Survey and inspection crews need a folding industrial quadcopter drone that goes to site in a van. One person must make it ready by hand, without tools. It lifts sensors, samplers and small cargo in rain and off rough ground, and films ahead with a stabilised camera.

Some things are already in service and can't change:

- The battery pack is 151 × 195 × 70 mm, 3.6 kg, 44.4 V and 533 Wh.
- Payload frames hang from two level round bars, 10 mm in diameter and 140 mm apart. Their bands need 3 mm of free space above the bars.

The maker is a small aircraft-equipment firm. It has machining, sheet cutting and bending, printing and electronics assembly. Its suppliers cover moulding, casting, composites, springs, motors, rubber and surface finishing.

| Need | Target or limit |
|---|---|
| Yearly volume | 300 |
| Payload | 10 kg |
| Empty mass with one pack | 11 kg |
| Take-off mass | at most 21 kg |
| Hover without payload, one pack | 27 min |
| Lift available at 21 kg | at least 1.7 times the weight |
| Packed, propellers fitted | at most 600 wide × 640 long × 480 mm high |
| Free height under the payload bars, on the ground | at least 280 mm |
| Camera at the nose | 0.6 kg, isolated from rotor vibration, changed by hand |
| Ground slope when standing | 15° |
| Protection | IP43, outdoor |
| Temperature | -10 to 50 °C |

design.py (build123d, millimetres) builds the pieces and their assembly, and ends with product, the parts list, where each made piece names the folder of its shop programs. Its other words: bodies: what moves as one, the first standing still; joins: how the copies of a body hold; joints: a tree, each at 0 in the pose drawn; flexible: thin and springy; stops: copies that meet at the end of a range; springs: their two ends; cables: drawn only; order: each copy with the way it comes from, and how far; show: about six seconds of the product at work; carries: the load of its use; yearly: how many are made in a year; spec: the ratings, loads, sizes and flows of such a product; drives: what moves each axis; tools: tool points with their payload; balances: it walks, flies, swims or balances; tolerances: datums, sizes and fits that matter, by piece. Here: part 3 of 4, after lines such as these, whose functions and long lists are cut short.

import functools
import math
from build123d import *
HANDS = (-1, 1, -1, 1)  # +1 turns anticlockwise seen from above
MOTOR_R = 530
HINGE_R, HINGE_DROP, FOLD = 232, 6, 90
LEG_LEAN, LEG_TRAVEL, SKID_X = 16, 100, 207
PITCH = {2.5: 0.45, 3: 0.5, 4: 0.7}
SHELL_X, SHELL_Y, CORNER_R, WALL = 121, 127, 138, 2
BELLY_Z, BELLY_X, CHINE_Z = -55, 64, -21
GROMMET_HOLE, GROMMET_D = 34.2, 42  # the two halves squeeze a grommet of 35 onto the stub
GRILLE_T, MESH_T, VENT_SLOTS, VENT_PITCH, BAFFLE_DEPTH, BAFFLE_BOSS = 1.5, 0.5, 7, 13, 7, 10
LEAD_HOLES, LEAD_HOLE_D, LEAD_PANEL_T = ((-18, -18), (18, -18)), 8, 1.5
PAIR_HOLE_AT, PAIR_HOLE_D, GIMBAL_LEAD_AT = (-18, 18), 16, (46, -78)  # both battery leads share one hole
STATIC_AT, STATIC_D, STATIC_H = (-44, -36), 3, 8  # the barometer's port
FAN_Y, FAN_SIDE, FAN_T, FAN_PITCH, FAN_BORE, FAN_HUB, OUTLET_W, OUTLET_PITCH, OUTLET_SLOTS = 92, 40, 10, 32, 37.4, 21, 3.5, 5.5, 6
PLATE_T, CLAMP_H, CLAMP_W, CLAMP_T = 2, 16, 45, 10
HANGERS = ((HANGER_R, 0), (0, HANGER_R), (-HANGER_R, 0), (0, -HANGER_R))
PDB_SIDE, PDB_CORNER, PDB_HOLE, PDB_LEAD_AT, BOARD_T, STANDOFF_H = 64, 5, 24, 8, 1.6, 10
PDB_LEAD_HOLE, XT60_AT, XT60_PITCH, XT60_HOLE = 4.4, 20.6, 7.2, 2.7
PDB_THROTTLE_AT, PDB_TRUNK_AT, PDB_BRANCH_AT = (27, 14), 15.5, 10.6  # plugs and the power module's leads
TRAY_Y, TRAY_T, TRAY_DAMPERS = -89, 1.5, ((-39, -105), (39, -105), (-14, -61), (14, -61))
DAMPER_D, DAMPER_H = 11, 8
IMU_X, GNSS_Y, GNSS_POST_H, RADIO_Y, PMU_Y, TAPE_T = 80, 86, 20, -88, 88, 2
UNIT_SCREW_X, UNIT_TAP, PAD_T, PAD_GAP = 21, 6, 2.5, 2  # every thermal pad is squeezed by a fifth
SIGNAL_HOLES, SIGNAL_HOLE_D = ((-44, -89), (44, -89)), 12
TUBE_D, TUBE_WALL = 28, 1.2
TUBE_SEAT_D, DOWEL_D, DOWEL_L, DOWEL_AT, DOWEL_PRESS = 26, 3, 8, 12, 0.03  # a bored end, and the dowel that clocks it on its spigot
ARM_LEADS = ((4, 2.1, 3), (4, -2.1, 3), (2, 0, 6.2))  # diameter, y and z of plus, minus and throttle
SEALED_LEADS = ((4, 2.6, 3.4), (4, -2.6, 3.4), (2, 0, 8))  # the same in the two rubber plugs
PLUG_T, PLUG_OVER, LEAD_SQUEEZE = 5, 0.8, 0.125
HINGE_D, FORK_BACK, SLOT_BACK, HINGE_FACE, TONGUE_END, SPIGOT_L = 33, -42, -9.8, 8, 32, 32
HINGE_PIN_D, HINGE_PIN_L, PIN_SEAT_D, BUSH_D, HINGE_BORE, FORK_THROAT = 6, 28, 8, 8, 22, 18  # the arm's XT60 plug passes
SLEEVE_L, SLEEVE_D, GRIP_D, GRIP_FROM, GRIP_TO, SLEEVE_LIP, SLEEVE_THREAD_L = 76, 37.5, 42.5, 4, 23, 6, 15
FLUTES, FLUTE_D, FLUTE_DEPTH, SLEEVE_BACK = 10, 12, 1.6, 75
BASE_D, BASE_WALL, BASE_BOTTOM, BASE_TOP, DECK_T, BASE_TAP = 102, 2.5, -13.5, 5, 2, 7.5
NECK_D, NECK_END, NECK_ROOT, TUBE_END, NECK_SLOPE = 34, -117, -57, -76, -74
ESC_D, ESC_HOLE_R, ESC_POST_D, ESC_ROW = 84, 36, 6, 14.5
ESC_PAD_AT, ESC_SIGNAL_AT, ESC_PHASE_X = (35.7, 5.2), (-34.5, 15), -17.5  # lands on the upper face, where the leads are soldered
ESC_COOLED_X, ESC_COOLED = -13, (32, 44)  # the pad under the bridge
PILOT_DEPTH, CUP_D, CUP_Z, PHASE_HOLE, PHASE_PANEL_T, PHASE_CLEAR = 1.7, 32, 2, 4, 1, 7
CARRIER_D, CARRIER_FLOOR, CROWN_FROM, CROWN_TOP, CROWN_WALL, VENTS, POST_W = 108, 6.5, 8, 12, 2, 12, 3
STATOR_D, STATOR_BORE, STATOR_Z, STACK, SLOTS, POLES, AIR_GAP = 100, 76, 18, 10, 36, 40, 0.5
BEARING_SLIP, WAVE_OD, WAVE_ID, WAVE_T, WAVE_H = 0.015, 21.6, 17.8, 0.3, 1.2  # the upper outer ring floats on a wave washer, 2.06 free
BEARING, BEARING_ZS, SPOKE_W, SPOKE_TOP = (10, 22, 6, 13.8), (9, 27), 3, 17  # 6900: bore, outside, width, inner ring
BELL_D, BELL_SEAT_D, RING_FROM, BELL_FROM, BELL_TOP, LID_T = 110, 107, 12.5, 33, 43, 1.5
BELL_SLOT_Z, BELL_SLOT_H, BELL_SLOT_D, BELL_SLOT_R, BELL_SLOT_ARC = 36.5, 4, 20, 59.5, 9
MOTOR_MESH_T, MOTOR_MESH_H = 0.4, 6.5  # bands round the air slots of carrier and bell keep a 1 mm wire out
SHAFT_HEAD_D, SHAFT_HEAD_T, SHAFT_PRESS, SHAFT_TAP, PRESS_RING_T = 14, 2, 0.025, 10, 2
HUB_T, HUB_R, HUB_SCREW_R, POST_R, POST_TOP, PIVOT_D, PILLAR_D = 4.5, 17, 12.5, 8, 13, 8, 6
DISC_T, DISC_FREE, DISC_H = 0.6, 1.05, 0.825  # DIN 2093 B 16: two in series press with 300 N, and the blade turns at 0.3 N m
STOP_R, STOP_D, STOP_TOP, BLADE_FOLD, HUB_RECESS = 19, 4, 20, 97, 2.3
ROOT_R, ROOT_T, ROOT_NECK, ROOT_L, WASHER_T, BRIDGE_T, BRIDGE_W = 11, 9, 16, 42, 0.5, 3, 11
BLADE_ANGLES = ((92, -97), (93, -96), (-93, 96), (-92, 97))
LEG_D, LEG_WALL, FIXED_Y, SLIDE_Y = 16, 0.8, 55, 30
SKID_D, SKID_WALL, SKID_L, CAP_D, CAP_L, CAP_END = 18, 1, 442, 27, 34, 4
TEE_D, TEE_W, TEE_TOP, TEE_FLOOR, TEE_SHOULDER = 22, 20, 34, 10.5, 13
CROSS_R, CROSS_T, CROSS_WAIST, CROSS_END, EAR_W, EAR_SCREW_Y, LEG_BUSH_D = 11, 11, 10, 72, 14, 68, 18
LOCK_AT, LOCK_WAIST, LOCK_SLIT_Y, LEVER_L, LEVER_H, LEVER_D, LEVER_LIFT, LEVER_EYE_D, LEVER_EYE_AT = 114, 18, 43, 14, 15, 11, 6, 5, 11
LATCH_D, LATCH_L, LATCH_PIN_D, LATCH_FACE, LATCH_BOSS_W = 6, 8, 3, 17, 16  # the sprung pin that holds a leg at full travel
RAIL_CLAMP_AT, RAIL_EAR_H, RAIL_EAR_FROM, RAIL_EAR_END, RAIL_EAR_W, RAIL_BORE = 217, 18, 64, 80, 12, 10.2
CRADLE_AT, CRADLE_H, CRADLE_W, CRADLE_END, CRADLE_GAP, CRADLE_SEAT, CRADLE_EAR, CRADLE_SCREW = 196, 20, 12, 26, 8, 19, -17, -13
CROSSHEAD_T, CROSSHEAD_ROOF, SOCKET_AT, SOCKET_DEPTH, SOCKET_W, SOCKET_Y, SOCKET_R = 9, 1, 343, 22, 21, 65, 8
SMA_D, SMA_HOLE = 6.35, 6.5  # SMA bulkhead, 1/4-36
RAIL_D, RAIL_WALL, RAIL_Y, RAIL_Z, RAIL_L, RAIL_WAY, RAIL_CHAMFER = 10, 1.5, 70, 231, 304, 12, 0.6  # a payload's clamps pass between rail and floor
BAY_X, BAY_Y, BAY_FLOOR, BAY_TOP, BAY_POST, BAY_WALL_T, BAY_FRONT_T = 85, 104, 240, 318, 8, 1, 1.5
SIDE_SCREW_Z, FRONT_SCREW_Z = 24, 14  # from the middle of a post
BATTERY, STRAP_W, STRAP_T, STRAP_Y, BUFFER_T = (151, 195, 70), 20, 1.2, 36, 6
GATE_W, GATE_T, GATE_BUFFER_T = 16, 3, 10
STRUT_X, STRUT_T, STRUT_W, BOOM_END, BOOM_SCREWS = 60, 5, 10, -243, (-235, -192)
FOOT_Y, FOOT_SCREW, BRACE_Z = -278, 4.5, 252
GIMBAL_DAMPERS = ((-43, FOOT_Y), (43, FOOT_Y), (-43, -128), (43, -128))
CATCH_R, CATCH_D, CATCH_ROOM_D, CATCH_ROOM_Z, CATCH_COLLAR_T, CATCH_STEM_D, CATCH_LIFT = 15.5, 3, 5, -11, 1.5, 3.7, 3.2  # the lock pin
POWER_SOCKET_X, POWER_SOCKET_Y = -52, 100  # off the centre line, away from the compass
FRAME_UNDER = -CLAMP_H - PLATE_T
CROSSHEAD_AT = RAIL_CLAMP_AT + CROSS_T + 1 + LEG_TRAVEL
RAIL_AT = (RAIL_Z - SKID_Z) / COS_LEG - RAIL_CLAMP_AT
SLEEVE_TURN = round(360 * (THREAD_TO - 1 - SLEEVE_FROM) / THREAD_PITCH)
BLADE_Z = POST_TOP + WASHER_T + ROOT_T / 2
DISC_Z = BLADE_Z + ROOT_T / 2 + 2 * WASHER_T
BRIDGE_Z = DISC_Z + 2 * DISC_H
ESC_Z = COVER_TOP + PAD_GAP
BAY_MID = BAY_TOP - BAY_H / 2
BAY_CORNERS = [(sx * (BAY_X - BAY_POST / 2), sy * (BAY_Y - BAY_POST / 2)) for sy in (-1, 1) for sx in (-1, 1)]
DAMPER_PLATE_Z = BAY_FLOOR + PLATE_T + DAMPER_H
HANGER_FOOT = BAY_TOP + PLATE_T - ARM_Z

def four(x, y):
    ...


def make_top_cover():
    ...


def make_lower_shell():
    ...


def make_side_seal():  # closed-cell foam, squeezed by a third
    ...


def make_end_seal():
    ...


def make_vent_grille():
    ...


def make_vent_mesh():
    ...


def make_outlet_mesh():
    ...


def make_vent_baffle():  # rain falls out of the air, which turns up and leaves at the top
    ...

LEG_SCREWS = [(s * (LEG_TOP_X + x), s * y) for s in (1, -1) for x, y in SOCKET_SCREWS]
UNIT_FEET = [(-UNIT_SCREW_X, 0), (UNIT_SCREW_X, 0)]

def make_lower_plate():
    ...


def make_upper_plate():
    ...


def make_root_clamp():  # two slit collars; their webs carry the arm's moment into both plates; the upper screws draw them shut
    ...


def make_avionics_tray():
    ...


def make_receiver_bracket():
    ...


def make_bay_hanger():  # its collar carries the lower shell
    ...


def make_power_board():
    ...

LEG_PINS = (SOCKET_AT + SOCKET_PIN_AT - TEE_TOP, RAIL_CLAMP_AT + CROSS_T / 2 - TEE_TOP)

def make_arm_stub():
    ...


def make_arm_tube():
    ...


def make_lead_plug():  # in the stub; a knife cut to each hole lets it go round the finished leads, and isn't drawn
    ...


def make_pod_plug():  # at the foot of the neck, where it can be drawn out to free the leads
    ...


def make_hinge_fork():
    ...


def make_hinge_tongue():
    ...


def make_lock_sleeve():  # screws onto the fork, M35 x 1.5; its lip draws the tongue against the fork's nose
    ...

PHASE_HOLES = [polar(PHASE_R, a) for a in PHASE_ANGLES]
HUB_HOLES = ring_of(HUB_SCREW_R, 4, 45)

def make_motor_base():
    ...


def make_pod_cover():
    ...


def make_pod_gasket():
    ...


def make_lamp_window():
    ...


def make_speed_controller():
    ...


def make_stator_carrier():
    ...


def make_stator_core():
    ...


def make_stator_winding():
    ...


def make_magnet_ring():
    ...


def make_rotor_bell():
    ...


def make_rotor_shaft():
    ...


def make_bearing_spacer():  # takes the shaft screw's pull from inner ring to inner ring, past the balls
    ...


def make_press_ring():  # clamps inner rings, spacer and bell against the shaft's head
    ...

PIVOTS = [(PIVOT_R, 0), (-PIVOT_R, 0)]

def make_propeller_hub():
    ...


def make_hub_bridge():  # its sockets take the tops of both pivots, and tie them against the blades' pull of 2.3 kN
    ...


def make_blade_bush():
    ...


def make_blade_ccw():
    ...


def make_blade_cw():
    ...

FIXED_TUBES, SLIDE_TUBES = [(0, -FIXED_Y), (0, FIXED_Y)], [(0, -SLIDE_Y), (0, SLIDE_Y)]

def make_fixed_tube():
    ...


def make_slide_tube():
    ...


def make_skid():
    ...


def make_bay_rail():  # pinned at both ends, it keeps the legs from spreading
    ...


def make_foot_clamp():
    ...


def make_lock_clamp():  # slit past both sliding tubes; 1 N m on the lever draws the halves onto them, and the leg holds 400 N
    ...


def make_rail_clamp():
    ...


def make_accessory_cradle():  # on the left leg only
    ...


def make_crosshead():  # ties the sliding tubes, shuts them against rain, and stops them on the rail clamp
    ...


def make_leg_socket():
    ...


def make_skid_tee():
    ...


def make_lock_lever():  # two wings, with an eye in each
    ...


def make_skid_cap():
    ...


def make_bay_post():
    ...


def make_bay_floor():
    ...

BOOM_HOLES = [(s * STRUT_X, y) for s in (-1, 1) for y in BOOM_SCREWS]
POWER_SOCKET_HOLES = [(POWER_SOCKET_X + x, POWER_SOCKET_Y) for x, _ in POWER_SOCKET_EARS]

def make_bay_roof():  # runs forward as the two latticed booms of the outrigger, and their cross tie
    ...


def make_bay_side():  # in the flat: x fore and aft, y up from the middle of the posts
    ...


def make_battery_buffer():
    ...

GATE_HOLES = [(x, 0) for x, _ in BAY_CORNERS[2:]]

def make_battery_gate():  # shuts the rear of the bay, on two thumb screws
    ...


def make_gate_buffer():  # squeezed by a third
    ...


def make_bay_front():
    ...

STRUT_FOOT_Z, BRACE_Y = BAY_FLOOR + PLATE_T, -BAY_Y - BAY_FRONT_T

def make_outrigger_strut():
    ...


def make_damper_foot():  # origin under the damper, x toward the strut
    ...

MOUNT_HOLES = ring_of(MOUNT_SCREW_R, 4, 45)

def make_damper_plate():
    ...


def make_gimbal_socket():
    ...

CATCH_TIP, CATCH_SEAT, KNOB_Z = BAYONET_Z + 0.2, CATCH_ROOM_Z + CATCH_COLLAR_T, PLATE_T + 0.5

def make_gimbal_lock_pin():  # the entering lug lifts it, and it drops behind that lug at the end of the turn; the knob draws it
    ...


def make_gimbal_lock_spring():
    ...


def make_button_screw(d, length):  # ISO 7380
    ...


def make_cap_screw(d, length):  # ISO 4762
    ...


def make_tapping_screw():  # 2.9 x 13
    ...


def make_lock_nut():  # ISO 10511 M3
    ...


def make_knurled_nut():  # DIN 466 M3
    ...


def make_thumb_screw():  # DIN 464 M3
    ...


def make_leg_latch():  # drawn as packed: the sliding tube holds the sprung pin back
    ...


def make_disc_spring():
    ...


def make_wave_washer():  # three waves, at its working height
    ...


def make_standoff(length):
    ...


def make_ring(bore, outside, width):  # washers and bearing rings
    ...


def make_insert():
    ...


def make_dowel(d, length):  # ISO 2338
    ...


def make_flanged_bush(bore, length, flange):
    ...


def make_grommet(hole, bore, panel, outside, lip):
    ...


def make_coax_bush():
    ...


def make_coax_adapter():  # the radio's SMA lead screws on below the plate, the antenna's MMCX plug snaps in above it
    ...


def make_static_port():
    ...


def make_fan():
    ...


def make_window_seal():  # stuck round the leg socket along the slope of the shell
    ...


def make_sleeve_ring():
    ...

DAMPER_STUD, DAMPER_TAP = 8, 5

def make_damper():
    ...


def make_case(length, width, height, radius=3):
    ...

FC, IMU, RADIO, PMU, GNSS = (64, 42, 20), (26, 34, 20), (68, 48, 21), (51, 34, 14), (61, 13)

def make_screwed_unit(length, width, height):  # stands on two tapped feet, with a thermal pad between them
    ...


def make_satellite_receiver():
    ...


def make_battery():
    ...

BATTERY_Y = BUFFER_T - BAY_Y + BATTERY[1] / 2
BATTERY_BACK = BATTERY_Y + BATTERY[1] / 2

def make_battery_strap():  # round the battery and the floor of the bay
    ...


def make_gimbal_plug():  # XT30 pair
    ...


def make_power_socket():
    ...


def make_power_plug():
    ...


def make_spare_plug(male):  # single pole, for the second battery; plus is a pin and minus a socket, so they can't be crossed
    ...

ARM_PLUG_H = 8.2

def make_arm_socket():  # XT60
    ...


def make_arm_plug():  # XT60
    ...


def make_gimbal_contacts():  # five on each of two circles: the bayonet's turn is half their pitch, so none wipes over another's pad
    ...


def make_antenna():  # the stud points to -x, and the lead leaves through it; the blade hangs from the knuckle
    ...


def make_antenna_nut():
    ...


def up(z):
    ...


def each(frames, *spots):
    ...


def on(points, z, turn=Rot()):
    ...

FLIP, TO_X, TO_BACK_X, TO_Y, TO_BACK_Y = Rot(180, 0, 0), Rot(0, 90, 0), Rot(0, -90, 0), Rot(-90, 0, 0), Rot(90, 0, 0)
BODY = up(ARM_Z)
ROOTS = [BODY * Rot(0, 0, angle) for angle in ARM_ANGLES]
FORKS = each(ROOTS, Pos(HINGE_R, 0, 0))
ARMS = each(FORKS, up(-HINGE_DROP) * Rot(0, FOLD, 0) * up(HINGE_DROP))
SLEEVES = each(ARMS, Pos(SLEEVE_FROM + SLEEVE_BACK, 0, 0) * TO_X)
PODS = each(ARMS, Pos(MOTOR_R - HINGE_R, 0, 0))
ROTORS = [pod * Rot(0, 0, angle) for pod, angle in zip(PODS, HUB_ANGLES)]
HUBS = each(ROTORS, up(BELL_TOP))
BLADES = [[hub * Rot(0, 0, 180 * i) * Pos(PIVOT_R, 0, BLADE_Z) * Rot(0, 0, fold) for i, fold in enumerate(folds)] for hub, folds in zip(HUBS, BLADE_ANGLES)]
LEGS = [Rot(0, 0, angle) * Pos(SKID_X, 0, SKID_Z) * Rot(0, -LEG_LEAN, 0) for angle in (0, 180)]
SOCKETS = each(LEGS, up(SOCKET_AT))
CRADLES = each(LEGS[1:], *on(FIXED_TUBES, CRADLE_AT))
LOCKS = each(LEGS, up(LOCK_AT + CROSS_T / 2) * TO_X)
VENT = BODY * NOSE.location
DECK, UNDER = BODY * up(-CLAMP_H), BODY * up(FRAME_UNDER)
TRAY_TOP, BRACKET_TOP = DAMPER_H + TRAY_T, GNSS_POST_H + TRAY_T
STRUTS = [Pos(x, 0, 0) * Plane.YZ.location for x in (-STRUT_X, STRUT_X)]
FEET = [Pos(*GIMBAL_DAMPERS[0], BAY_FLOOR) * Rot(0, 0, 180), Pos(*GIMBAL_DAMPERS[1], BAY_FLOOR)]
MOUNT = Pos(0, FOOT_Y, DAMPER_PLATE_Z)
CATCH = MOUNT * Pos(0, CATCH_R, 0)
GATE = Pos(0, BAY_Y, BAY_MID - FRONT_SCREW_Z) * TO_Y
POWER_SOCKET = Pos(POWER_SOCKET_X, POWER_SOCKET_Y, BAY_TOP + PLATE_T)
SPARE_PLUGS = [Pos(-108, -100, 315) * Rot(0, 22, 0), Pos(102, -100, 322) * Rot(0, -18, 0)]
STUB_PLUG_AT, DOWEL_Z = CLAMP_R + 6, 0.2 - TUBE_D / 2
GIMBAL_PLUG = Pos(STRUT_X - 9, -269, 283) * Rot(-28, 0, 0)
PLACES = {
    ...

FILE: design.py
    "Bearing outer ring": each(PODS, *map(up, BEARING_ZS)),
    "Bearing inner ring": each(ROTORS, *map(up, BEARING_ZS)),
    "Wave washer": each(PODS, up(BEARING_ZS[1] - WAVE_H)),
    "Bearing spacer": each(ROTORS, up(BEARING_ZS[0] + BEARING[2])),
    "Magnet ring": ROTORS,
    "Rotor bell": ROTORS,
    "Motor outlet mesh": each(ROTORS, up(BELL_SLOT_Z + (BELL_SLOT_H - MOTOR_MESH_H) / 2)),
    "Rotor shaft": ROTORS,
    "Press ring": each(ROTORS, up(BEARING_ZS[0] - PRESS_RING_T)),
    "Shaft screw": each(ROTORS, up(BEARING_ZS[0] - PRESS_RING_T) * FLIP),
    # propellers
    "Propeller hub": HUBS,
    "Hub screw": each(HUBS, *on(HUB_HOLES, HUB_T)),
    "Lower blade washer": each(HUBS, *on(PIVOTS, POST_TOP)),
    "Upper blade washer": each(HUBS, *on(PIVOTS, BLADE_Z + ROOT_T / 2)),
    "Spring shim": each(HUBS, *on(PIVOTS, DISC_Z - WASHER_T)),
    "Lower disc spring": each(HUBS, *on(PIVOTS, DISC_Z + DISC_H - DISC_FREE)),
    "Upper disc spring": each(HUBS, *on(PIVOTS, DISC_Z + DISC_H + DISC_FREE, FLIP)),
    "Hub bridge": each(HUBS, up(BRIDGE_Z)),
    "Blade bolt": each(HUBS, *on(PIVOTS, BRIDGE_Z + BRIDGE_T)),
    "Bridge screw": each(HUBS, up(BRIDGE_Z + BRIDGE_T)),
    "Propeller blade CW": [at for pair, hand in zip(BLADES, HANDS) if hand < 0 for at in pair],
    "Propeller blade CCW": [at for pair, hand in zip(BLADES, HANDS) if hand > 0 for at in pair],
    "Blade bush": [at * up(-ROOT_T / 2) for pair in BLADES for at in pair],
    # landing gear
    "Leg socket": SOCKETS,
    "Window seal": SOCKETS,
    "Socket screw": each([DECK], *on(LEG_SCREWS, 0)),
    "Fixed leg tube": each(LEGS, *on(FIXED_TUBES, TEE_TOP)),
    "Leg pin screw": each(LEGS, *[Pos(x, y, TEE_TOP + z) * TO_X for x, z in zip((SOCKET_W / 2, CROSS_R), LEG_PINS) for _, y in FIXED_TUBES]),
    "Rail clamp": each(LEGS, up(RAIL_CLAMP_AT)),
    "Lock clamp": each(LEGS, up(LOCK_AT)),
    "Foot clamp": each(LEGS, up(TEE_TOP)),
    "Leg clamp screw": each(LEGS, *[Pos(EAR_W / 2 - 0.5, y, z + CROSS_T / 2) * TO_X for z in (LOCK_AT, TEE_TOP) for y in (-EAR_SCREW_Y, EAR_SCREW_Y)]),
    "Accessory cradle": CRADLES,
    "Cradle screw": each(CRADLES, Pos(CRADLE_SCREW, CRADLE_W / 2 - 0.5, CRADLE_H / 2) * TO_Y),
    "Leg bush": each(LEGS, *on(SLIDE_TUBES, RAIL_CLAMP_AT + CROSS_T), *on(SLIDE_TUBES, TEE_TOP + CROSS_T)),
    "Lock bolt": each(LOCKS, up(-LOCK_WAIST / 2) * FLIP),
    "Lock washer": each(LOCKS, up(LOCK_WAIST / 2)),
    "Lock lever": each(LOCKS, up(LOCK_WAIST / 2 + 0.8)),
    "Leg latch": each(LEGS, Pos(LATCH_FACE, SLIDE_Y, LOCK_AT + CROSS_T / 2) * TO_X),
    "Sliding leg tube": each(LEGS, *on(SLIDE_TUBES, TEE_FLOOR)),
    "Crosshead": each(LEGS, up(CROSSHEAD_AT + CROSSHEAD_T) * FLIP),
    "Skid tee": each(LEGS, *on(SLIDE_TUBES, 0)),
    "Skid": each(LEGS, Pos(0, -SKID_L / 2, 0) * TO_Y),
    "Skid cap": each(LEGS, Pos(0, -SKID_L / 2 - CAP_END, 0) * TO_Y, Pos(0, SKID_L / 2 + CAP_END, 0) * TO_BACK_Y),
    # battery bay and outrigger
    "Bay rail": [Rot(0, 0, angle) * Pos(-RAIL_L / 2, -RAIL_Y, RAIL_Z) * TO_X for angle in (0, 180)],
    "Rail screw": each(LEGS, *[Pos(0, s * RAIL_EAR_END, RAIL_CLAMP_AT + RAIL_AT) * Rot(-90 * s, 0, 0) for s in (-1, 1)]),
    "Bay hanger": each([BODY], *on(HANGERS, HANGER_FOOT)),
    "Hanger foot screw": on(HANGERS, BAY_TOP, FLIP),
    "Hanger head screw": each([DECK], *on(HANGERS, 0)),
    "Bay roof": [up(BAY_TOP)],
    "Bay floor": [up(BAY_FLOOR)],
    "Bay post": on(BAY_CORNERS, BAY_MID),
    "Bay side": [Pos(x, 0, BAY_MID) * Plane.YZ.location for x in (-BAY_X - BAY_WALL_T, BAY_X)],
    "Bay front": [Pos(0, -BAY_Y, BAY_MID) * Plane.XZ.location],
    "Roof screw": on([*BAY_CORNERS, *BOOM_HOLES], BAY_TOP + PLATE_T),
    "Floor screw": [*on(BAY_CORNERS, BAY_FLOOR, FLIP), *on([(s * STRUT_X, FOOT_Y + y) for s in (-1, 1) for y in (-FOOT_SCREW, FOOT_SCREW)], BAY_FLOOR, FLIP)],
    "Side screw": [Pos(s * (BAY_X + BAY_WALL_T), y, BAY_MID + z) * Rot(0, 90 * s, 0) for s in (-1, 1) for y, z in four(BAY_Y - BAY_POST / 2, SIDE_SCREW_Z)],
    "Front screw": [Pos(x, BRACE_Y, BAY_MID + z) * TO_BACK_Y for x, z in four(BAY_X - BAY_POST / 2, FRONT_SCREW_Z)],
    "Brace screw": [Pos(x, -BAY_Y, BRACE_Z) * TO_Y for x in (-STRUT_X, STRUT_X)],
    "Outrigger strut": STRUTS,
    "Damper foot": FEET,
    "Gimbal damper": on(GIMBAL_DAMPERS, BAY_FLOOR + PLATE_T),
    "Gimbal damper screw": on(GIMBAL_DAMPERS, BAY_FLOOR, FLIP),
    "Damper plate": [up(DAMPER_PLATE_Z)],
    "Damper nut": on(GIMBAL_DAMPERS, DAMPER_PLATE_Z + PLATE_T),
    "Gimbal socket": [MOUNT],
    "Gimbal contacts": [MOUNT],
    "Gimbal socket screw": each([MOUNT], *on(MOUNT_HOLES, PLATE_T)),
    "Gimbal lock pin": [CATCH],
    "Gimbal lock spring": [CATCH * up(CATCH_SEAT)],
    "Gimbal lock knob": [CATCH * up(KNOB_Z)],
    "Battery": [Pos(0, BATTERY_Y, BAY_FLOOR + PLATE_T)],
    "Battery buffer": [Pos(0, BUFFER_T - BAY_Y, BAY_MID) * Plane.XZ.location],
    "Battery gate": [GATE],
    "Gate buffer": [GATE * FLIP],
    "Gate screw": each([GATE], *on(GATE_HOLES, GATE_T)),
    "Battery strap": on([(0, -STRAP_Y), (0, STRAP_Y)], BAY_FLOOR),
    "Gimbal plug": [GIMBAL_PLUG],
    "Power socket": [POWER_SOCKET],
    "Power socket screw": on(POWER_SOCKET_HOLES, BAY_TOP, FLIP),
    "Power plug": [POWER_SOCKET],
    "Spare minus plug": SPARE_PLUGS[:1],
    "Spare plus plug": SPARE_PLUGS[1:],
}


def copies(name, piece):
    return [at * piece for at in PLACES[name]]


if __name__ == "__main__":
    assembly = Compound(children=[
        *copies("Lower plate", make_lower_plate()),  # Lower plate
        *copies("Upper plate", make_upper_plate()),  # Upper plate

        *copies("Root clamp", make_root_clamp()),  # Root clamp
        *copies("Upper root screw", make_button_screw(3, 25)),  # Upper root screw
        *copies("Lower root screw", make_button_screw(3, 8)),  # Lower root screw
        *copies("Stub screw", make_button_screw(3, 10)),  # Stub screw
        *copies("Top cover", make_top_cover()),  # Top cover
        *copies("Lower shell", make_lower_shell()),  # Lower shell
        *copies("Cover insert", make_insert()),  # Cover insert
        *copies("Cover screw", make_button_screw(3, 8)),  # Cover screw
        *copies("Side seal", make_side_seal()),  # Side seal
        *copies("End seal", make_end_seal()),  # End seal
        *copies("Arm grommet", make_grommet(35, TUBE_D, WALL, GROMMET_D, 2.2)),  # Arm grommet
        *copies("Lead grommet", make_grommet(LEAD_HOLE_D, 5, LEAD_PANEL_T, 12, 1.8)),  # Lead grommet
        *copies("Pair grommet", make_grommet(PAIR_HOLE_D, 12, LEAD_PANEL_T, 20, 2)),  # Pair grommet
        *copies("Signal grommet", make_grommet(SIGNAL_HOLE_D, 8, PLATE_T, 15, 2)),  # Signal grommet
        *copies("Static port", make_static_port()),  # Static port
        *copies("Outlet mesh", make_outlet_mesh()),  # Outlet mesh
        *copies("Fan", make_fan()),  # Fan
        *copies("Fan screw", make_button_screw(3, 18)),  # Fan screw
        *copies("Fan nut", make_lock_nut()),  # Fan nut
        *copies("Vent grille", make_vent_grille()),  # Vent grille
        *copies("Vent mesh", make_vent_mesh()),  # Vent mesh
        *copies("Vent baffle", make_vent_baffle()),  # Vent baffle
        *copies("Vent screw", make_tapping_screw()),  # Vent screw
        *copies("Power board", make_power_board()),  # Power board
        *copies("Board standoff", make_standoff(STANDOFF_H)),  # Board standoff
        *copies("Standoff screw", make_button_screw(3, 6)),  # Standoff screw
        *copies("Power board screw", make_button_screw(3, 6)),  # Power board screw
        *copies("Arm socket", make_arm_socket()),  # Arm socket
        *copies("Arm plug", make_arm_plug()),  # Arm plug
        *copies("Tray damper", make_damper()),  # Tray damper
        *copies("Tray damper screw", make_button_screw(3, 6)),  # Tray damper screw
        *copies("Avionics tray", make_avionics_tray()),  # Avionics tray
        *copies("Tray nut", make_lock_nut()),  # Tray nut
        *copies("Flight controller", make_case(*FC)),  # Flight controller
        *copies("Inertial unit", make_case(*IMU)),  # Inertial unit
        *copies("Receiver standoff", make_standoff(GNSS_POST_H)),  # Receiver standoff
        *copies("Receiver bracket", make_receiver_bracket()),  # Receiver bracket
        *copies("Bracket screw", make_button_screw(3, 6)),  # Bracket screw
        *copies("Satellite receiver", make_satellite_receiver()),  # Satellite receiver
        *copies("Mounting tape", make_case(32, 26, TAPE_T)),  # Mounting tape
        *copies("Unit thermal pad", make_case(32, 26, PAD_T)),  # Unit thermal pad
        *copies("Radio unit", make_screwed_unit(*RADIO)),  # Radio unit
        *copies("Power module", make_screwed_unit(*PMU)),  # Power module
        *copies("Unit screw", make_button_screw(3, 6)),  # Unit screw
        *copies("Antenna", make_antenna()),  # Antenna
        *copies("Coax bush", make_coax_bush()),  # Coax bush
        *copies("Coax adapter", make_coax_adapter()),  # Coax adapter
        *copies("Adapter nut", make_antenna_nut()),  # Adapter nut
        *copies("Antenna nut", make_antenna_nut()),  # Antenna nut
        *copies("Arm stub", make_arm_stub()),  # Arm stub
        *copies("Lead plug", make_lead_plug()),  # Lead plug
        *copies("Hinge fork", make_hinge_fork()),  # Hinge fork
        *copies("Stub dowel", make_dowel(DOWEL_D, DOWEL_L)),  # Stub dowel
        *copies("Hinge pin", make_dowel(HINGE_PIN_D, HINGE_PIN_L)),  # Hinge pin
        *copies("Hinge tongue", make_hinge_tongue()),  # Hinge tongue
        *copies("Hinge bush", make_flanged_bush(HINGE_PIN_D, 4, 12)),  # Hinge bush
        *copies("Arm tube", make_arm_tube()),  # Arm tube
        *copies("Arm dowel", make_dowel(DOWEL_D, DOWEL_L)),  # Arm dowel
        *copies("Lock sleeve", make_lock_sleeve()),  # Lock sleeve
        *copies("Sleeve O-ring", make_sleeve_ring()),  # Sleeve O-ring
        *copies("Motor base", make_motor_base()),  # Motor base
        *copies("Pod plug", make_pod_plug()),  # Pod plug
        *copies("Neck screw", make_cap_screw(3, 14)),  # Neck screw
        *copies("Locating screw", make_button_screw(2.5, 5)),  # Locating screw
        *copies("Lamp window", make_lamp_window()),  # Lamp window
        *copies("Speed controller", make_speed_controller()),  # Speed controller
        *copies("Controller screw", make_button_screw(3, 8)),  # Controller screw
        *copies("Thermal pad", make_case(*ESC_COOLED, PAD_T)),  # Thermal pad
        *copies("Pod gasket", make_pod_gasket()),  # Pod gasket
        *copies("Pod cover", make_pod_cover()),  # Pod cover
        *copies("Pod cover screw", make_button_screw(3, 8)),  # Pod cover screw
        *copies("Phase grommet", make_grommet(PHASE_HOLE, 2.5, PHASE_PANEL_T, 6.5, 1.2)),  # Phase grommet
        *copies("Stator carrier", make_stator_carrier()),  # Stator carrier
        *copies("Motor inlet mesh", make_ring(CARRIER_D, CARRIER_D + 2 * MOTOR_MESH_T, MOTOR_MESH_H)),  # Motor inlet mesh
        *copies("Motor screw", make_button_screw(4, 10)),  # Motor screw
        *copies("Stator core", make_stator_core()),  # Stator core
        *copies("Stator winding", make_stator_winding()),  # Stator winding
        *copies("Bearing outer ring", make_ring(BEARING[3], BEARING[1], BEARING[2])),  # Bearing outer ring
        *copies("Bearing inner ring", make_ring(BEARING[0], BEARING[3], BEARING[2])),  # Bearing inner ring
        *copies("Wave washer", make_wave_washer()),  # Wave washer
        *copies("Bearing spacer", make_bearing_spacer()),  # Bearing spacer
        *copies("Magnet ring", make_magnet_ring()),  # Magnet ring
        *copies("Rotor bell", make_rotor_bell()),  # Rotor bell
        *copies("Motor outlet mesh", make_ring(BELL_D, BELL_D + 2 * MOTOR_MESH_T, MOTOR_MESH_H)),  # Motor outlet mesh
        *copies("Rotor shaft", make_rotor_shaft()),  # Rotor shaft
        *copies("Press ring", make_press_ring()),  # Press ring
        *copies("Shaft screw", make_button_screw(4, 10)),  # Shaft screw
        *copies("Propeller hub", make_propeller_hub()),  # Propeller hub
        *copies("Hub screw", make_cap_screw(3, 10)),  # Hub screw
        *copies("Lower blade washer", make_ring(PIVOT_D + 0.2, 2 * POST_R, WASHER_T)),  # Lower blade washer
        *copies("Upper blade washer", make_ring(PIVOT_D + 0.2, 2 * POST_R, WASHER_T)),  # Upper blade washer
        *copies("Spring shim", make_ring(PIVOT_D + 0.2, 2 * POST_R, WASHER_T)),  # Spring shim
        *copies("Lower disc spring", make_disc_spring()),  # Lower disc spring
        *copies("Upper disc spring", make_disc_spring()),  # Upper disc spring
        *copies("Hub bridge", make_hub_bridge()),  # Hub bridge
        *copies("Blade bolt", make_cap_screw(4, 12)),  # Blade bolt
        *copies("Bridge screw", make_button_screw(3, 8)),  # Bridge screw
        *copies("Propeller blade CW", make_blade_cw()),  # Propeller blade CW
        *copies("Propeller blade CCW", make_blade_ccw()),  # Propeller blade CCW
        *copies("Blade bush", make_blade_bush()),  # Blade bush
        *copies("Leg socket", make_leg_socket()),  # Leg socket
        *copies("Window seal", make_window_seal()),  # Window seal
        *copies("Socket screw", make_button_screw(4, 10)),  # Socket screw
        *copies("Fixed leg tube", make_fixed_tube()),  # Fixed leg tube
        *copies("Leg pin screw", make_button_screw(2.5, 5)),  # Leg pin screw
        *copies("Rail clamp", make_rail_clamp()),  # Rail clamp
        *copies("Lock clamp", make_lock_clamp()),  # Lock clamp
        *copies("Foot clamp", make_foot_clamp()),  # Foot clamp
        *copies("Leg clamp screw", make_cap_screw(3, 12)),  # Leg clamp screw
        *copies("Accessory cradle", make_accessory_cradle()),  # Accessory cradle
        *copies("Cradle screw", make_cap_screw(3, 10)),  # Cradle screw
        *copies("Leg bush", make_flanged_bush(LEG_D, CROSS_T + 1, 24)),  # Leg bush
        *copies("Lock bolt", make_button_screw(4, 30)),  # Lock bolt
        *copies("Lock washer", make_ring(4.3, 9, 0.8)),  # Lock washer
        *copies("Lock lever", make_lock_lever()),  # Lock lever
        *copies("Leg latch", make_leg_latch()),  # Leg latch
        *copies("Sliding leg tube", make_slide_tube()),  # Sliding leg tube
        *copies("Crosshead", make_crosshead()),  # Crosshead
        *copies("Skid tee", make_skid_tee()),  # Skid tee
        *copies("Skid", make_skid()),  # Skid
        *copies("Skid cap", make_skid_cap()),  # Skid cap
        *copies("Bay rail", make_bay_rail()),  # Bay rail
        *copies("Rail screw", make_button_screw(3, 8)),  # Rail screw
        *copies("Bay hanger", make_bay_hanger()),  # Bay hanger
        *copies("Hanger foot screw", make_button_screw(4, 10)),  # Hanger foot screw
        *copies("Hanger head screw", make_button_screw(4, 10)),  # Hanger head screw
        *copies("Bay roof", make_bay_roof()),  # Bay roof
        *copies("Bay floor", make_bay_floor()),  # Bay floor
        *copies("Bay post", make_bay_post()),  # Bay post
        *copies("Bay side", make_bay_side()),  # Bay side
        *copies("Bay front", make_bay_front()),  # Bay front
        *copies("Roof screw", make_button_screw(3, 8)),  # Roof screw
        *copies("Floor screw", make_button_screw(3, 8)),  # Floor screw
        *copies("Side screw", make_button_screw(3, 8)),  # Side screw
        *copies("Front screw", make_button_screw(3, 8)),  # Front screw
        *copies("Brace screw", make_button_screw(3, 8)),  # Brace screw
        *copies("Outrigger strut", make_outrigger_strut()),  # Outrigger strut
        *copies("Damper foot", make_damper_foot()),  # Damper foot
        *copies("Gimbal damper", make_damper()),  # Gimbal damper
        *copies("Gimbal damper screw", make_button_screw(3, 6)),  # Gimbal damper screw
        *copies("Damper plate", make_damper_plate()),  # Damper plate
        *copies("Damper nut", make_lock_nut()),  # Damper nut
        *copies("Gimbal socket", make_gimbal_socket()),  # Gimbal socket
        *copies("Gimbal contacts", make_gimbal_contacts()),  # Gimbal contacts
        *copies("Gimbal socket screw", make_button_screw(3, 8)),  # Gimbal socket screw
        *copies("Gimbal lock pin", make_gimbal_lock_pin()),  # Gimbal lock pin
        *copies("Gimbal lock spring", make_gimbal_lock_spring()),  # Gimbal lock spring
        *copies("Gimbal lock knob", make_knurled_nut()),  # Gimbal lock knob
        *copies("Battery", make_battery()),  # Battery
        *copies("Battery buffer", make_battery_buffer()),  # Battery buffer
        *copies("Battery gate", make_battery_gate()),  # Battery gate
        *copies("Gate buffer", make_gate_buffer()),  # Gate buffer
        *copies("Gate screw", make_thumb_screw()),  # Gate screw
        *copies("Battery strap", make_battery_strap()),  # Battery strap
        *copies("Gimbal plug", make_gimbal_plug()),  # Gimbal plug
        *copies("Power socket", make_power_socket()),  # Power socket
        *copies("Power socket screw", make_button_screw(3, 6)),  # Power socket screw
        *copies("Power plug", make_power_plug()),  # Power plug
        *copies("Spare minus plug", make_spare_plug(False)),  # Spare minus plug
        *copies("Spare plus plug", make_spare_plug(True)),  # Spare plus plug
    ])


# ================================================================ the product
BLACK, CARBON, SHELL, BLADE, RUBBER, YELLOW = "#1f2022 anodised aluminium", "#2a2b2d anodised aluminium", "#4c4e52 plastic", "#3c3e43 plastic", "black rubber", "#e0b020 plastic"
SCREW = {"material": "stainless steel", "finish": "blackened steel"}
BUSH = {"material": "filled pa6 with solid lubricant", "finish": "dark grey plastic"}
MOTOR = "frameless brushless outrunner motor 10010, stator 100 x 10, 36 slots, 40 magnets, 120 KV, 44.4 V, sensorless"
SMA_PITCH = 0.706


def female(d, start, end, pitch=None):
    return {"male": False, "d": d, "pitch": pitch or PITCH[d], "from": list(start), "to": list(end)}


DAMPER = {"bought": "rubber buffer mount 11 x 8 M3, stud 8 mm and tapped hole", "material": "rubber, 45 shore a", "finish": RUBBER, "grams": 2, "threads": [female(3, (0, 0, 0), (0, 0, DAMPER_TAP)), {"male": True, "d": 3, "pitch": 0.5, "from": [0, 0, DAMPER_H], "to": [0, 0, DAMPER_H + DAMPER_STUD]}]}
# The two front gel mounts carry a gimbal of 0.6 kg: it sags 1.3 mm and bounces at 14 Hz, well under the rotors' 33 to 47 Hz.
GEL_DAMPER = {**DAMPER, "bought": "silicone gel mount 11 x 8 M3, 2.5 N/mm, stud 8 mm and tapped hole", "material": "silicone gel, 50 shore 00"}
BLADE_WASHER = {"bought": "ptfe washer 8.2 x 16 x 0.5", "material": "PTFE", "finish": "white plastic", "grams": 0.16}
DISC_SPRING = {"bought": "disc spring DIN 2093 B, 16 x 8.2 x 0.6, 410 N", "material": "stainless spring steel 301", "finish": "stainless steel", "grams": 0.7, "flexible": True}
DOWEL = {"bought": "ISO2338 3x8, h8", "material": "stainless steel"}
GAP_PAD = {"bought": "self-adhesive soft thermal pad 3 W/mK, 2.5 mm", "material": "acrylic rubber", "finish": "#7f9fb8 rubber"}
SMA_NUT = {"bought": "SMA bulkhead nut 1/4-36", "material": "brass", "finish": "brass", "grams": 0.4, "threads": [female(SMA_D, (0, 0, 0), (0, 0, 2), SMA_PITCH)]}
UNIT_THREADS = [female(3, (x, 0, 0), (x, 0, UNIT_TAP)) for x, _ in UNIT_FEET]
CORNERS, SIDES = ("front right", "rear right", "rear left", "front left"), ("right", "left")


def all_of(*names):
    return [f"{name}-{i + 1}" for name in names for i in range(len(PLACES[name]))]


def share(k, groups, *names):
    """The copies of these pieces that belong to arm or leg k."""
    return [copy for name in names for copy in all_of(name)[k * len(PLACES[name]) // groups:(k + 1) * len(PLACES[name]) // groups]]


def blades_of(k):
    return share(k // 2, 2, "Propeller blade CCW" if HANDS[k] > 0 else "Propeller blade CW")


def point(frame, x=0, y=0, z=0):
    return [round(v, 3) for v in (frame * Pos(x, y, z)).position]


def way(frame, x=0, y=0, z=0):
    return [round(v, 5) for v in (frame * Pos(x, y, z)).position - frame.position]


def put(names, frame=BODY, x=0, y=0, z=0):
    """A step of assembly: the copies come from x, y, z of the frame."""
    travel = math.hypot(x, y, z)
    return {"put": names, "from": way(frame, x / travel, y / travel, z / travel), "travel": round(travel, 1)} if travel else {"put": names}


def weave(names, frame, *moves):
    """A step of several straight moves, from the copies' place outward."""
    return {"put": names, "path": [way(frame, *move) for move in moves]}


def group(name, *steps):
    return {"group": name, "steps": list(steps)}


def cable(d, finish, *stations):
    """Each station: body, frame, place and heading in that frame."""
    return {"d": d, "finish": finish, "through": [[body, point(frame, *at), way(frame, *Vector(heading).normalized())] for body, frame, at, heading in stations]}


bodies, joins, joints, stops, drives, cables, order = {"frame": []}, [], [], [], [], [], []

for k, corner in enumerate(CORNERS):
    of = functools.partial(share, k, 4)
    arm, sleeve, rotor, fold, lock = f"{corner} arm", f"{corner} sleeve", f"{corner} rotor", f"{corner} fold", f"{corner} lock"
    blades, pod, hub = [f"{corner} blade {i}" for i in "AB"], PODS[k], HUBS[k]
    bodies[arm] = of("Hinge tongue", "Hinge bush", "Arm tube", "Arm dowel", "Motor base", "Neck screw", "Locating screw", "Lamp window", "Speed controller", "Controller screw", "Thermal pad", "Pod gasket", "Pod cover", "Pod cover screw", "Stator carrier", "Motor screw", "Stator core", "Stator winding", "Bearing outer ring", "Wave washer", "Phase grommet", "Pod plug", "Motor inlet mesh")
    bodies[sleeve] = of("Lock sleeve", "Sleeve O-ring")
    bodies[rotor] = of("Rotor bell", "Motor outlet mesh", "Bearing inner ring", "Bearing spacer", "Magnet ring", "Rotor shaft", "Press ring", "Shaft screw", "Propeller hub", "Hub screw", "Lower blade washer", "Upper blade washer", "Spring shim", "Lower disc spring", "Upper disc spring", "Hub bridge", "Blade bolt", "Bridge screw")
    bushed = list(zip(blades_of(k), of("Blade bush")))
    bodies.update({name: list(pair) for name, pair in zip(blades, bushed)})

    joins += [[*of(a, b), how] for a, b, how in (("Hinge fork", "Arm stub", "glue"), ("Hinge tongue", "Arm tube", "glue"), ("Stub dowel", "Hinge fork", "press"), ("Arm dowel", "Hinge tongue", "press"), ("Hinge pin", "Hinge fork", "press"), ("Motor base", "Arm tube", "clamp"), ("Lamp window", "Motor base", "glue"), ("Stator core", "Stator carrier", "glue"), ("Magnet ring", "Rotor bell", "glue"), ("Motor inlet mesh", "Stator carrier", "glue"), ("Motor outlet mesh", "Rotor bell", "glue"), ("Rotor shaft", "Rotor bell", "press"), ("Arm plug", "Arm socket", "press"))]
    joins += [[copy, *of(seat), how] for name, seat, how in (("Hinge bush", "Hinge tongue", "press"), ("Bearing inner ring", "Rotor shaft", "press"), ("Root clamp", "Arm stub", "clamp")) for copy in of(name)]
    joins += [[of("Bearing outer ring")[0], *of("Stator carrier"), "press"], *[[*pair, "overmould"] for pair in bushed]]
    joins += [[*of("Lead plug", "Arm stub"), "press"], [*of("Pod plug", "Motor base"), "press"]]
    joins += [[*of("Thermal pad", "Speed controller"), "glue"], [*of("Arm socket"), "Power board-1", "solder"], [*of("Cover insert"), "Top cover-1", "press"]]

    opened = {fold: FOLD, **{name: -angle for name, angle in zip(blades, BLADE_ANGLES[k])}}
    joints += [
        {"name": fold, "type": "hinge", "on": "frame", "moves": arm, "at": point(FORKS[k], z=-HINGE_DROP), "axis": way(FORKS[k], y=-1), "range": [0, FOLD], "holds_by": of("Lock sleeve", "Hinge fork")},  # the sleeve holds the open arm; a folded one hangs on its stop
        {"name": lock, "type": "turn-slide", "on": arm, "moves": sleeve, "at": point(SLEEVES[k]), "axis": way(SLEEVES[k], z=-1), "range": {"slide": [TONGUE_END + SLEEVE_LIP + SLEEVE_BACK - (MOTOR_R - HINGE_R + NECK_END), SLEEVE_BACK], "turn": [0, SLEEVE_TURN]}, "after": {fold: FOLD}, "holds_by": of("Sleeve O-ring", "Arm tube")},
        {"name": rotor, "type": "hinge", "on": arm, "moves": rotor, "at": point(pod, z=STATOR_Z), "axis": way(pod, z=HANDS[k]), "after": opened},
    ]
    stops += [{"joint": fold, "at": at, "between": of("Hinge tongue", "Hinge fork")} for at in (0, FOLD)]
    for name, copy, at, angle, washer in zip(blades, blades_of(k), BLADES[k], BLADE_ANGLES[k], of("Upper blade washer")):
        ends = [-BLADE_FOLD - angle, BLADE_FOLD - angle]
        joints.append({"name": name, "type": "hinge", "on": rotor, "moves": name, "at": point(at), "axis": way(at, z=1), "range": ends, "after": {fold: FOLD, **{other: opened[other] for other in blades if other != name}}, "holds_by": [washer, copy]})
        stops += [{"joint": name, "at": end, "between": [copy, *of("Propeller hub")]} for end in ends]
    drives.append({"joint": rotor, "by": of("Stator core", "Magnet ring"), "rated": 2.5, "peak": 5, "speed": 4600 * 6, "brake": False})  # 31 A and 63 A at 0.08 N m an ampere; 4600 rpm

    outer, inner = of("Bearing outer ring"), of("Bearing inner ring")
    order += [
        group(f"{corner} bell", put(of("Rotor bell")), put(of("Motor outlet mesh"), pod, z=12), put(of("Rotor shaft"), pod, z=40)),
        group(f"{corner} motor", put(of("Stator carrier")), put(of("Motor inlet mesh"), pod, z=10), put([outer[0], inner[0]], pod, z=-15), put(of("Bearing spacer"), pod, z=22), put(of("Wave washer"), pod, z=12), put([outer[1], inner[1]], pod, z=10), put(of("Stator core", "Stator winding", "Magnet ring"), pod, z=24), put([f"@{corner} bell"], pod, z=30), put(of("Press ring"), pod, z=-10), put(of("Shaft screw"), pod, z=-16)),
        group(f"{corner} pod", put(of("Motor base")), put(of("Phase grommet"), pod, z=8), put([f"@{corner} motor"], pod, z=20), put(of("Motor screw"), pod, z=-30), put(of("Lamp window"), pod, x=10), put(of("Speed controller"), pod, z=-10), put(of("Controller screw"), pod, z=-12), put(of("Thermal pad", "Pod gasket"), pod, z=-8), put(of("Pod cover"), pod, z=-8), put(of("Pod cover screw"), pod, z=-12), put(of("Pod plug"), pod, x=-50)),
        group(f"{corner} collar", put(of("Lock sleeve")), put(of("Sleeve O-ring"), ARMS[k], x=10)),
        group(f"{corner} root", put(of("Hinge fork")), put(of("Arm stub"), FORKS[k], x=-40), put(of("Stub dowel"), FORKS[k], z=-12), put(of("Lead plug"), FORKS[k], x=-45), put(of("Arm grommet"), FORKS[k], x=-95), put(of("Root clamp"), FORKS[k], x=-60), put(of("Stub screw"), FORKS[k], y=-15)),
        group(f"{corner} boom", put(of("Hinge tongue")), put(of("Hinge bush")[:1], ARMS[k], y=15), put(of("Hinge bush")[1:], ARMS[k], y=-15), put(of("Arm tube"), ARMS[k], x=40), put(of("Arm dowel"), ARMS[k], z=-12), put([f"@{corner} collar"], ARMS[k], x=200), put([f"@{corner} pod"], pod, x=50), put(of("Locating screw"), pod, z=10), put(of("Neck screw"), pod, y=20), put([f"@{corner} root"], z=30), put(of("Hinge pin"), FORKS[k], y=35)),
    ]

for k, side in enumerate(SIDES):
    of = functools.partial(share, k, 2)
    slide, lever, leg = f"{side} leg", f"{side} lever", LEGS[k]
    bodies[slide], bodies[lever] = of("Skid", "Sliding leg tube", "Crosshead", "Skid tee", "Skid cap"), of("Lock lever")
    joins += [[copy, *of(seat), how] for name, seat, how in (("Fixed leg tube", "Leg socket", "glue"), ("Fixed leg tube", "Rail clamp", "glue"), ("Fixed leg tube", "Lock clamp", "clamp"), ("Fixed leg tube", "Foot clamp", "clamp"), ("Sliding leg tube", "Crosshead", "glue"), ("Skid tee", "Skid", "glue"), ("Skid cap", "Skid", "press"), ("Window seal", "Leg socket", "glue")) for copy in of(name)]
    joins += [[a, b, "glue"] for a, b in zip(of("Sliding leg tube"), of("Skid tee"))]
    joins.append([*of("Leg latch", "Lock clamp"), "glue"])  # thread lock
    joins += [[bush, *of("Rail clamp" if i < 2 else "Foot clamp"), "press"] for i, bush in enumerate(of("Leg bush"))]
    joins += [[*of(seal), "Lower shell-1", "glue"] for seal in ("Side seal", "End seal")]
    joints += [
        {"name": lever, "type": "screw", "pitch": PITCH[4], "on": "frame", "moves": lever, "at": point(LOCKS[k]), "axis": way(LOCKS[k], z=1), "range": [0, 16 * 360], "comes_out": True},
        {"name": slide, "type": "slide", "on": "frame", "moves": slide, "at": point(leg), "axis": way(leg, z=-1), "range": [0, LEG_TRAVEL], "after": {lever: 360}, "lifted": True, "holds_by": [*of("Lock clamp"), of("Sliding leg tube")[0]]},
    ]
    stops += [{"joint": slide, "at": 0, "between": [of("Skid tee")[0], *of("Foot clamp")]}, {"joint": slide, "at": LEG_TRAVEL, "between": [*of("Crosshead"), of("Leg bush")[0]]}]
    cradles = [put(all_of("Accessory cradle"), leg, z=180), *[weave([screw], leg, (0, 14, 0), (-30, 0, 0)) for screw in all_of("Cradle screw")]] if side == "left" else []
    caps, tees, bushes = of("Skid cap"), of("Skid tee"), of("Leg bush")
    order += [
        group(f"{side} runner", put(of("Skid")), put(tees[:1], leg, y=-215), put(tees[1:], leg, y=215), put(caps[:1], leg, y=-40), put(caps[1:], leg, y=40), put(of("Sliding leg tube"), leg, z=30)),
        group(f"{side} foot guide", put(of("Foot clamp")), put(bushes[2:], leg, z=15)),
        group(f"{side} top guide", put(of("Rail clamp")), put(bushes[:2], leg, z=25)),
        group(f"{side} leg lock", put(of("Lock clamp")), put(of("Lock bolt"), leg, x=-35), put(of("Lock washer"), leg, x=15), put(of("Lock lever"), leg, x=15)),
        group(f"{side} gear", put([f"@{side} runner"]), put([f"@{side} foot guide"], leg, z=320), put([f"@{side} leg lock"], leg, z=240), put(of("Fixed leg tube"), leg, z=100), *cradles, put([f"@{side} top guide"], leg, z=150), put(of("Crosshead"), leg, z=40), put(of("Leg clamp screw"), leg, x=20), put(of("Leg latch"), leg, x=20), put(of("Leg socket"), leg, z=30), put(of("Leg pin screw"), leg, x=10), put(of("Window seal"), leg, z=25), put(of("Antenna"), leg, x=10), weave(of("Antenna nut"), leg, (-5.5, 0, 0), (0, 0, 35))),
    ]

joins += [[a, b, "glue"] for a, b in (("Static port-1", "Lower shell-1"), ("Flight controller-1", "Avionics tray-1"), ("Inertial unit-1", "Lower plate-1"), ("Inertial unit-2", "Lower plate-1"), ("Mounting tape-1", "Receiver bracket-1"), ("Satellite receiver-1", "Mounting tape-1"), ("Gate buffer-1", "Battery gate-1"), ("Gimbal contacts-1", "Gimbal socket-1"))]
joins += [[copy, "Lower plate-1", "glue"] for copy in all_of("Coax bush", "Unit thermal pad")]
joins += [[cradle, leg_tube, "clamp"] for cradle, leg_tube in zip(all_of("Accessory cradle"), share(1, 2, "Fixed leg tube"))]
joins += [["Power plug-1", "Power socket-1", "press"], ["Battery buffer-1", "Bay front-1", "glue"], *[[strap, held, "tie"] for strap in all_of("Battery strap") for held in ("Battery-1", "Bay floor-1")]]

bodies["gimbal lock"] = ["Gimbal lock pin-1", "Gimbal lock knob-1"]
joins.append([*bodies["gimbal lock"], "glue"])  # thread lock
joints.append({"name": "gimbal lock", "type": "slide", "on": "frame", "moves": "gimbal lock", "at": point(CATCH), "axis": way(CATCH, z=1), "range": [0, CATCH_LIFT]})
stops += [{"joint": "gimbal lock", "at": at, "between": ["Gimbal lock pin-1", seat]} for at, seat in ((0, "Gimbal socket-1"), (CATCH_LIFT, "Damper plate-1"))]
springs = [{"copy": "Gimbal lock spring-1", "from": ["gimbal lock", point(CATCH, z=CATCH_SEAT)], "to": ["frame", point(CATCH)]}]

sides = all_of("Side screw")
order += [
    group("belly", put(["Lower shell-1"]), put(["Vent grille-1"], VENT, z=-15), put(["Vent mesh-1"], VENT, z=-15), put(["Vent baffle-1"], VENT, z=-15), put(all_of("Vent screw"), VENT, z=15), put(all_of("Lead grommet", "Pair grommet"), z=-10), put(["Static port-1", "Outlet mesh-1"], z=60), put(["Fan-1"], z=60), put(all_of("Fan screw"), z=-20), put(all_of("Fan nut"), z=60), put(all_of("Side seal", "End seal"), z=10)),
    group("lid", put(["Top cover-1"]), put(all_of("Cover insert"), z=-10)),
    group("gimbal mount", put(["Gimbal socket-1"]), put(["Gimbal contacts-1"], z=-30), put(["Gimbal lock pin-1"], z=25), put(["Gimbal lock spring-1"], z=25), put(["Damper plate-1"], z=12), put(all_of("Gimbal socket screw"), z=12), put(["Gimbal lock knob-1"], z=10)),
    group("gate", put(["Battery gate-1"]), put(["Gate buffer-1"], y=-10)),
    group(
        "bay", put(["Bay floor-1"]), put(all_of("Bay post"), z=10), put(all_of("Floor screw")[:4], z=-12), put(["Bay front-1"], y=-40), put(all_of("Front screw"), y=-12), put(all_of("Outrigger strut"), y=-40), put(all_of("Brace screw"), y=12), put(["Battery buffer-1"], z=70),
        put(all_of("Damper foot"), z=-10), put(all_of("Floor screw")[4:], z=-12), put(all_of("Gimbal damper"), z=10), put(all_of("Gimbal damper screw"), z=-10), put(["@gimbal mount"], z=80), put(all_of("Damper nut"), z=12),
        put(["Bay side-1"], x=-10), put(sides[:4], x=-12), put(["Bay side-2"], x=10), put(sides[4:], x=12), put(["@roof"], z=10), put(all_of("Roof screw"), z=12),
    ),
    group("power hub", put(["Power board-1"]), put(all_of("Arm socket"), z=10)),
    put(["Lower plate-1"]),
    put(all_of("Signal grommet", "Coax bush"), z=10),
    put(all_of("Coax adapter"), z=15),
    put(all_of("Adapter nut"), z=-15),
    put(all_of("Board standoff", "Receiver standoff", "Tray damper"), z=10),
    put(all_of("Standoff screw", "Tray damper screw"), z=-10),
    put(["@power hub"], z=20),
    put(all_of("Power board screw"), z=12),
    *[put([plug], root, x=12) for plug, root in zip(all_of("Arm plug"), ROOTS)],
    *[put([f"@{corner} boom"], z=40) for corner in CORNERS],
    put(all_of("Lower root screw"), z=-12),
    put(["Upper plate-1"], z=10),
    put(all_of("Upper root screw"), z=30),
    put(all_of("Unit thermal pad"), z=-10),
    put(["Radio unit-1", "Power module-1"], z=-25),
    put(all_of("Unit screw"), z=45),
    put(["@belly"], z=-70),
    put(["@bay"], z=-70),
    put(all_of("Hanger head screw"), z=45),
    *[put([f"@{side} gear"], leg, z=-40) for side, leg in zip(SIDES, LEGS)],
    put(all_of("Socket screw"), z=45),
    put(all_of("Inertial unit"), z=40),
    put(["Avionics tray-1"], z=30),
    put(all_of("Tray nut"), z=30),
    put(["Flight controller-1"], z=30),
    put(["Receiver bracket-1"], z=20),
    put(all_of("Bracket screw"), z=20),
    put(["Mounting tape-1"], z=20),
    put(["Satellite receiver-1"], z=20),
    put(["@lid"], z=30),
    put(all_of("Cover screw"), z=-40),
    put(all_of("Bay rail"), x=320),
    *[put([screw], at, z=12) for screw, at in zip(all_of("Rail screw"), PLACES["Rail screw"])],
]
order.insert(0, group("roof", put(["Bay roof-1"]), put(all_of("Bay hanger", "Power socket"), z=10), put(all_of("Hanger foot screw", "Power socket screw"), z=-12)))
for k in range(4):
    of = functools.partial(share, k, 4)
    blades = [f"{CORNERS[k]} blade {i}" for i in "AB"]
    order += [group(name, put([bush]), put([blade], HUBS[k], z=12)) for name, blade, bush in zip(blades, blades_of(k), of("Blade bush"))]  # in the mould
    stack = (of("Propeller hub"), of("Hub screw"), of("Lower blade washer"), *[[f"@{name}"] for name in blades], *map(of, ("Upper blade washer", "Spring shim", "Lower disc spring", "Upper disc spring", "Hub bridge")), of("Blade bolt", "Bridge screw"))
    order += [put(names, HUBS[k], z=30) for names in stack]
order += [put(["Battery-1"], y=210), {"put": all_of("Battery strap"), "in_place": "threaded"}, put(["@gate"], y=20), put(all_of("Gate screw"), y=15), put(["Power plug-1"], y=20), put(["Spare minus plug-1", "Spare plus plug-1", "Gimbal plug-1"], y=-40)]

# Supply rails
#   44.4 V (50.4 V charged), 52 A in loaded hover: battery with its own protection, anti-spark plug (the isolator), twisted 8 AWG pair, power board.
#     The battery reports its current, cells and temperature by its data lead, through plug and power module, and each speed controller its own current.
#     From these the flight controller holds the sum to 150 A, which should lift about 1.9 times the take-off weight.
#     A second 8 AWG pair ends in the two spare plugs, for a second battery; an ideal diode on the power board keeps them dead without one.
#   44.4 V, 13 A in loaded hover and 60 A peak each: power board, XT60 plug, 12 AWG pair through stub, hinge and arm, speed controller, three phase leads, stator.
#   44.4 V, 2 A: power board, fuse, power module.
#   9 V 3 A: power module, flight controller, and on its CAN leads both inertial units and the satellite receiver.
#   12 V 5 A: power module, radio unit, fan and gimbal socket.
# Throttle and telemetry: flight controller, power board, three twisted cores through each arm, speed controller. The motors have no sensor and no brake.
# There is no stop button on the aircraft: the remote stops the motors, and each controller stops when its throttle signal is lost.
# Air: the fan draws it in at the nose, past radio, plates and power module, and blows it out of the belly. A tube joins the barometer to the static port.
SLEEVED, RED, ORANGE, GREY = "black rubber", "#b0281e rubber", "#b8642a rubber", "#77797c rubber"
X, Y, Z = Vector(1, 0, 0), Vector(0, 1, 0), Vector(0, 0, 1)
BOARD_Z, PLUG_Z, ESC_TOP = STANDOFF_H - CLAMP_H, STANDOFF_H - CLAMP_H + BOARD_T + ARM_PLUG_H / 2, ESC_Z + BOARD_T


def lead(d, finish, *stations):
    """A cable that stays on the frame: place and heading from the middle of the body."""
    return cable(d, finish, *[("frame", BODY, at, heading) for at, heading in stations])


for k, corner in enumerate(CORNERS):
    arm, root, pod = f"{corner} arm", ROOTS[k], PODS[k]
    starts = [*[((PDB_SIDE / 2 + 12, s * XT60_PITCH / 2, PLUG_Z), X) for s in (1, -1)], ((*PDB_THROTTLE_AT, BOARD_Z + BOARD_T), (1, 0, 0.7))]
    ends = [*[((-ESC_PAD_AT[0], s * ESC_PAD_AT[1], ESC_TOP + 1), (1, s * 0.15, -0.4)) for s in (-1, 1)], ((*ESC_SIGNAL_AT, ESC_TOP + 0.5), (0.3, 1, -0.1))]
    for (d, y, z), (_, u, v), start, end in zip(ARM_LEADS, SEALED_LEADS, starts, ends):  # the three take half a turn along the arm; the fold draws 14 mm of their slack
        cables.append(cable(
            d, SLEEVED, ("frame", root, *start), ("frame", root, (STUB_PLUG_AT, u, v), X), ("frame", root, (STUB_PLUG_AT + PLUG_T, u, v), X), ("frame", FORKS[k], (SLOT_BACK, y, z), X),
            (arm, ARMS[k], (HINGE_FACE + 1, y, z), X), (arm, ARMS[k], (TONGUE_END + SPIGOT_L, y, z), X), (arm, pod, (TUBE_END - 80, v, -u), X),
            (arm, pod, (TUBE_END, -u, -v), X), (arm, pod, (-BASE_D / 2 - 1, -u, -v - 0.5), (1, 0, -0.1)), (arm, pod, *end),
        ))
    for row, (x, y) in zip((-ESC_ROW, 0, ESC_ROW), PHASE_HOLES):  # they cross the room, so the controller can be soldered outside it
        stations = (((ESC_PHASE_X, row, ESC_TOP + 0.7), (1, 0, 0.5)), ((4, row, -4), X), ((x - 9, y, -4), X), ((x, y, BASE_TOP), Z), ((x, y, STATOR_Z - 3.5), Z))
        cables.append(cable(2.8, SLEEVED, *[(arm, pod, *station) for station in stations]))

PORT_X, PORT_Z, HOLE = POWER_SOCKET_X, HANGER_FOOT + 5.5, LEAD_HOLES[-1][0]
PAIR_X, PAIR_Y = PAIR_HOLE_AT
for s, finish in ((1, RED), (-1, SLEEVED)):  # the two lie together and twist, so that 52 A leave only 2 microtesla across the compass
    cables.append(lead(6, finish, ((PORT_X - s * 3, BATTERY_BACK, PORT_Z - 42), Y), ((PORT_X, POWER_SOCKET_Y + 28, PORT_Z - 42 - s * 3), Y), ((PORT_X + s * 3, POWER_SOCKET_Y + 49, PORT_Z - 21), Z), ((PORT_X + s * 4, POWER_SOCKET_Y + 28, PORT_Z), -Y)))
    cables.append(lead(
        6, finish, ((PORT_X + s * 4, POWER_SOCKET_Y - 10, PORT_Z), -Y), (((PORT_X + PAIR_X) / 2, 64, PORT_Z + 0.5 - s * 3), (1.6 - s * 0.4, -1, -0.2)), ((PAIR_X - s * 3, PAIR_Y + 19, PORT_Z - 7), -Y),
        ((PAIR_X - s * 3, PAIR_Y, BELLY_Z + 1), Z), ((PAIR_X / 2, PAIR_Y - 5 - s * 3, -31), (0.8 + s * 0.5, -0.4, 1)), ((s * PDB_LEAD_AT, PDB_LEAD_AT, BOARD_Z), (0.2 + 0.2 * s, 0, 1)),
    ))
for s, plug, y, z in ((1, SPARE_PLUGS[0], -124, -64), (-1, SPARE_PLUGS[1], -131, -59)):
    cables.append(cable(
        6, ORANGE, *[("frame", BODY, *station) for station in (((s * PDB_LEAD_AT, -PDB_LEAD_AT, BOARD_Z), -Z), ((s * HOLE, -HOLE, BELLY_Z + 1), -Z), ((s * HOLE, -38, PORT_Z - 7), -Y), ((s * 20, -64, PORT_Z + 1), (s * 0.1, -1, 0.1)), ((s * 24, y + 24, z), -Y), ((0, y, z), (-s, 0, 0)), ((-s * 55, y + 3, -59), (-s, 0.2, 0.15)), ((-s * 82, -110, -55), (-s, 0.5, 0)))],
        ("frame", plug, (0, 0, 0), -Z),
    ))

FC_BACK, FC_Z, UNIT_Z = TRAY_Y + FC[1] / 2, TRAY_TOP - CLAMP_H + FC[2] / 2, FRAME_UNDER - PAD_GAP - 8
(LEFT_X, SIGNAL_Y), FAN_Z = SIGNAL_HOLES[0], BELLY_Z + WALL + MESH_T + 2
cables += [
    lead(2, GREY, ((PORT_X + 10, BATTERY_BACK, PORT_Z - 42), Y), ((PORT_X + 10, POWER_SOCKET_Y + 28, PORT_Z - 42), Y), ((PORT_X + 9, POWER_SOCKET_Y + 49, PORT_Z - 21), Z), ((PORT_X + 9, POWER_SOCKET_Y + 28, PORT_Z), -Y)),
    lead(2, GREY, ((PORT_X + 10, POWER_SOCKET_Y - 10, PORT_Z), -Y), ((PAIR_X - 6, 62, PORT_Z + 2), (0.7, -1, 0)), ((PAIR_X, PAIR_Y + 14, PORT_Z + 1), -Y), ((PAIR_X, PAIR_Y + 4.2, BELLY_Z + 1), Z), ((-14, 46, UNIT_Z - 4), Y), ((-11, PMU_Y - PMU[1] / 2, UNIT_Z), Y)),
    lead(2, SLEEVED, ((-PMU[0] / 2, PMU_Y, UNIT_Z), -X), ((-38, PMU_Y, (UNIT_Z + FAN_Z) / 2), -Z), ((-FAN_SIDE / 2, FAN_Y, FAN_Z), X)),
    lead(STATIC_D, "white rubber", ((*STATIC_AT, BELLY_Z + WALL + STATIC_H), Z), ((LEFT_X, STATIC_AT[1] - 14, -31), -Y), ((LEFT_X, SIGNAL_Y + 15, -31), -Y), ((LEFT_X, SIGNAL_Y + 2, FRAME_UNDER), Z), ((-FC[0] / 2, SIGNAL_Y + 2, FC_Z), X)),
    lead(3.5, RED, ((0, PDB_BRANCH_AT * math.sqrt(2), BOARD_Z), -Z), ((4, 28, UNIT_Z), Y), ((11, 52, UNIT_Z), Y), ((11, PMU_Y - PMU[1] / 2, UNIT_Z), Y)),
    lead(2.5, GREY, ((20, PMU_Y - PMU[1] / 2, UNIT_Z), -Y), ((36, 20, UNIT_Z), -Y), ((44, -64, UNIT_Z), -Y), ((*SIGNAL_HOLES[1], FRAME_UNDER), Z), ((FC[0] / 2, SIGNAL_HOLES[1][1], FC_Z), -X)),
    lead(2.5, GREY, ((-20, PMU_Y - PMU[1] / 2, UNIT_Z), -Y), ((-34, 10, UNIT_Z), -Y), ((-24, RADIO_Y + RADIO[1] / 2, UNIT_Z), -Y)),
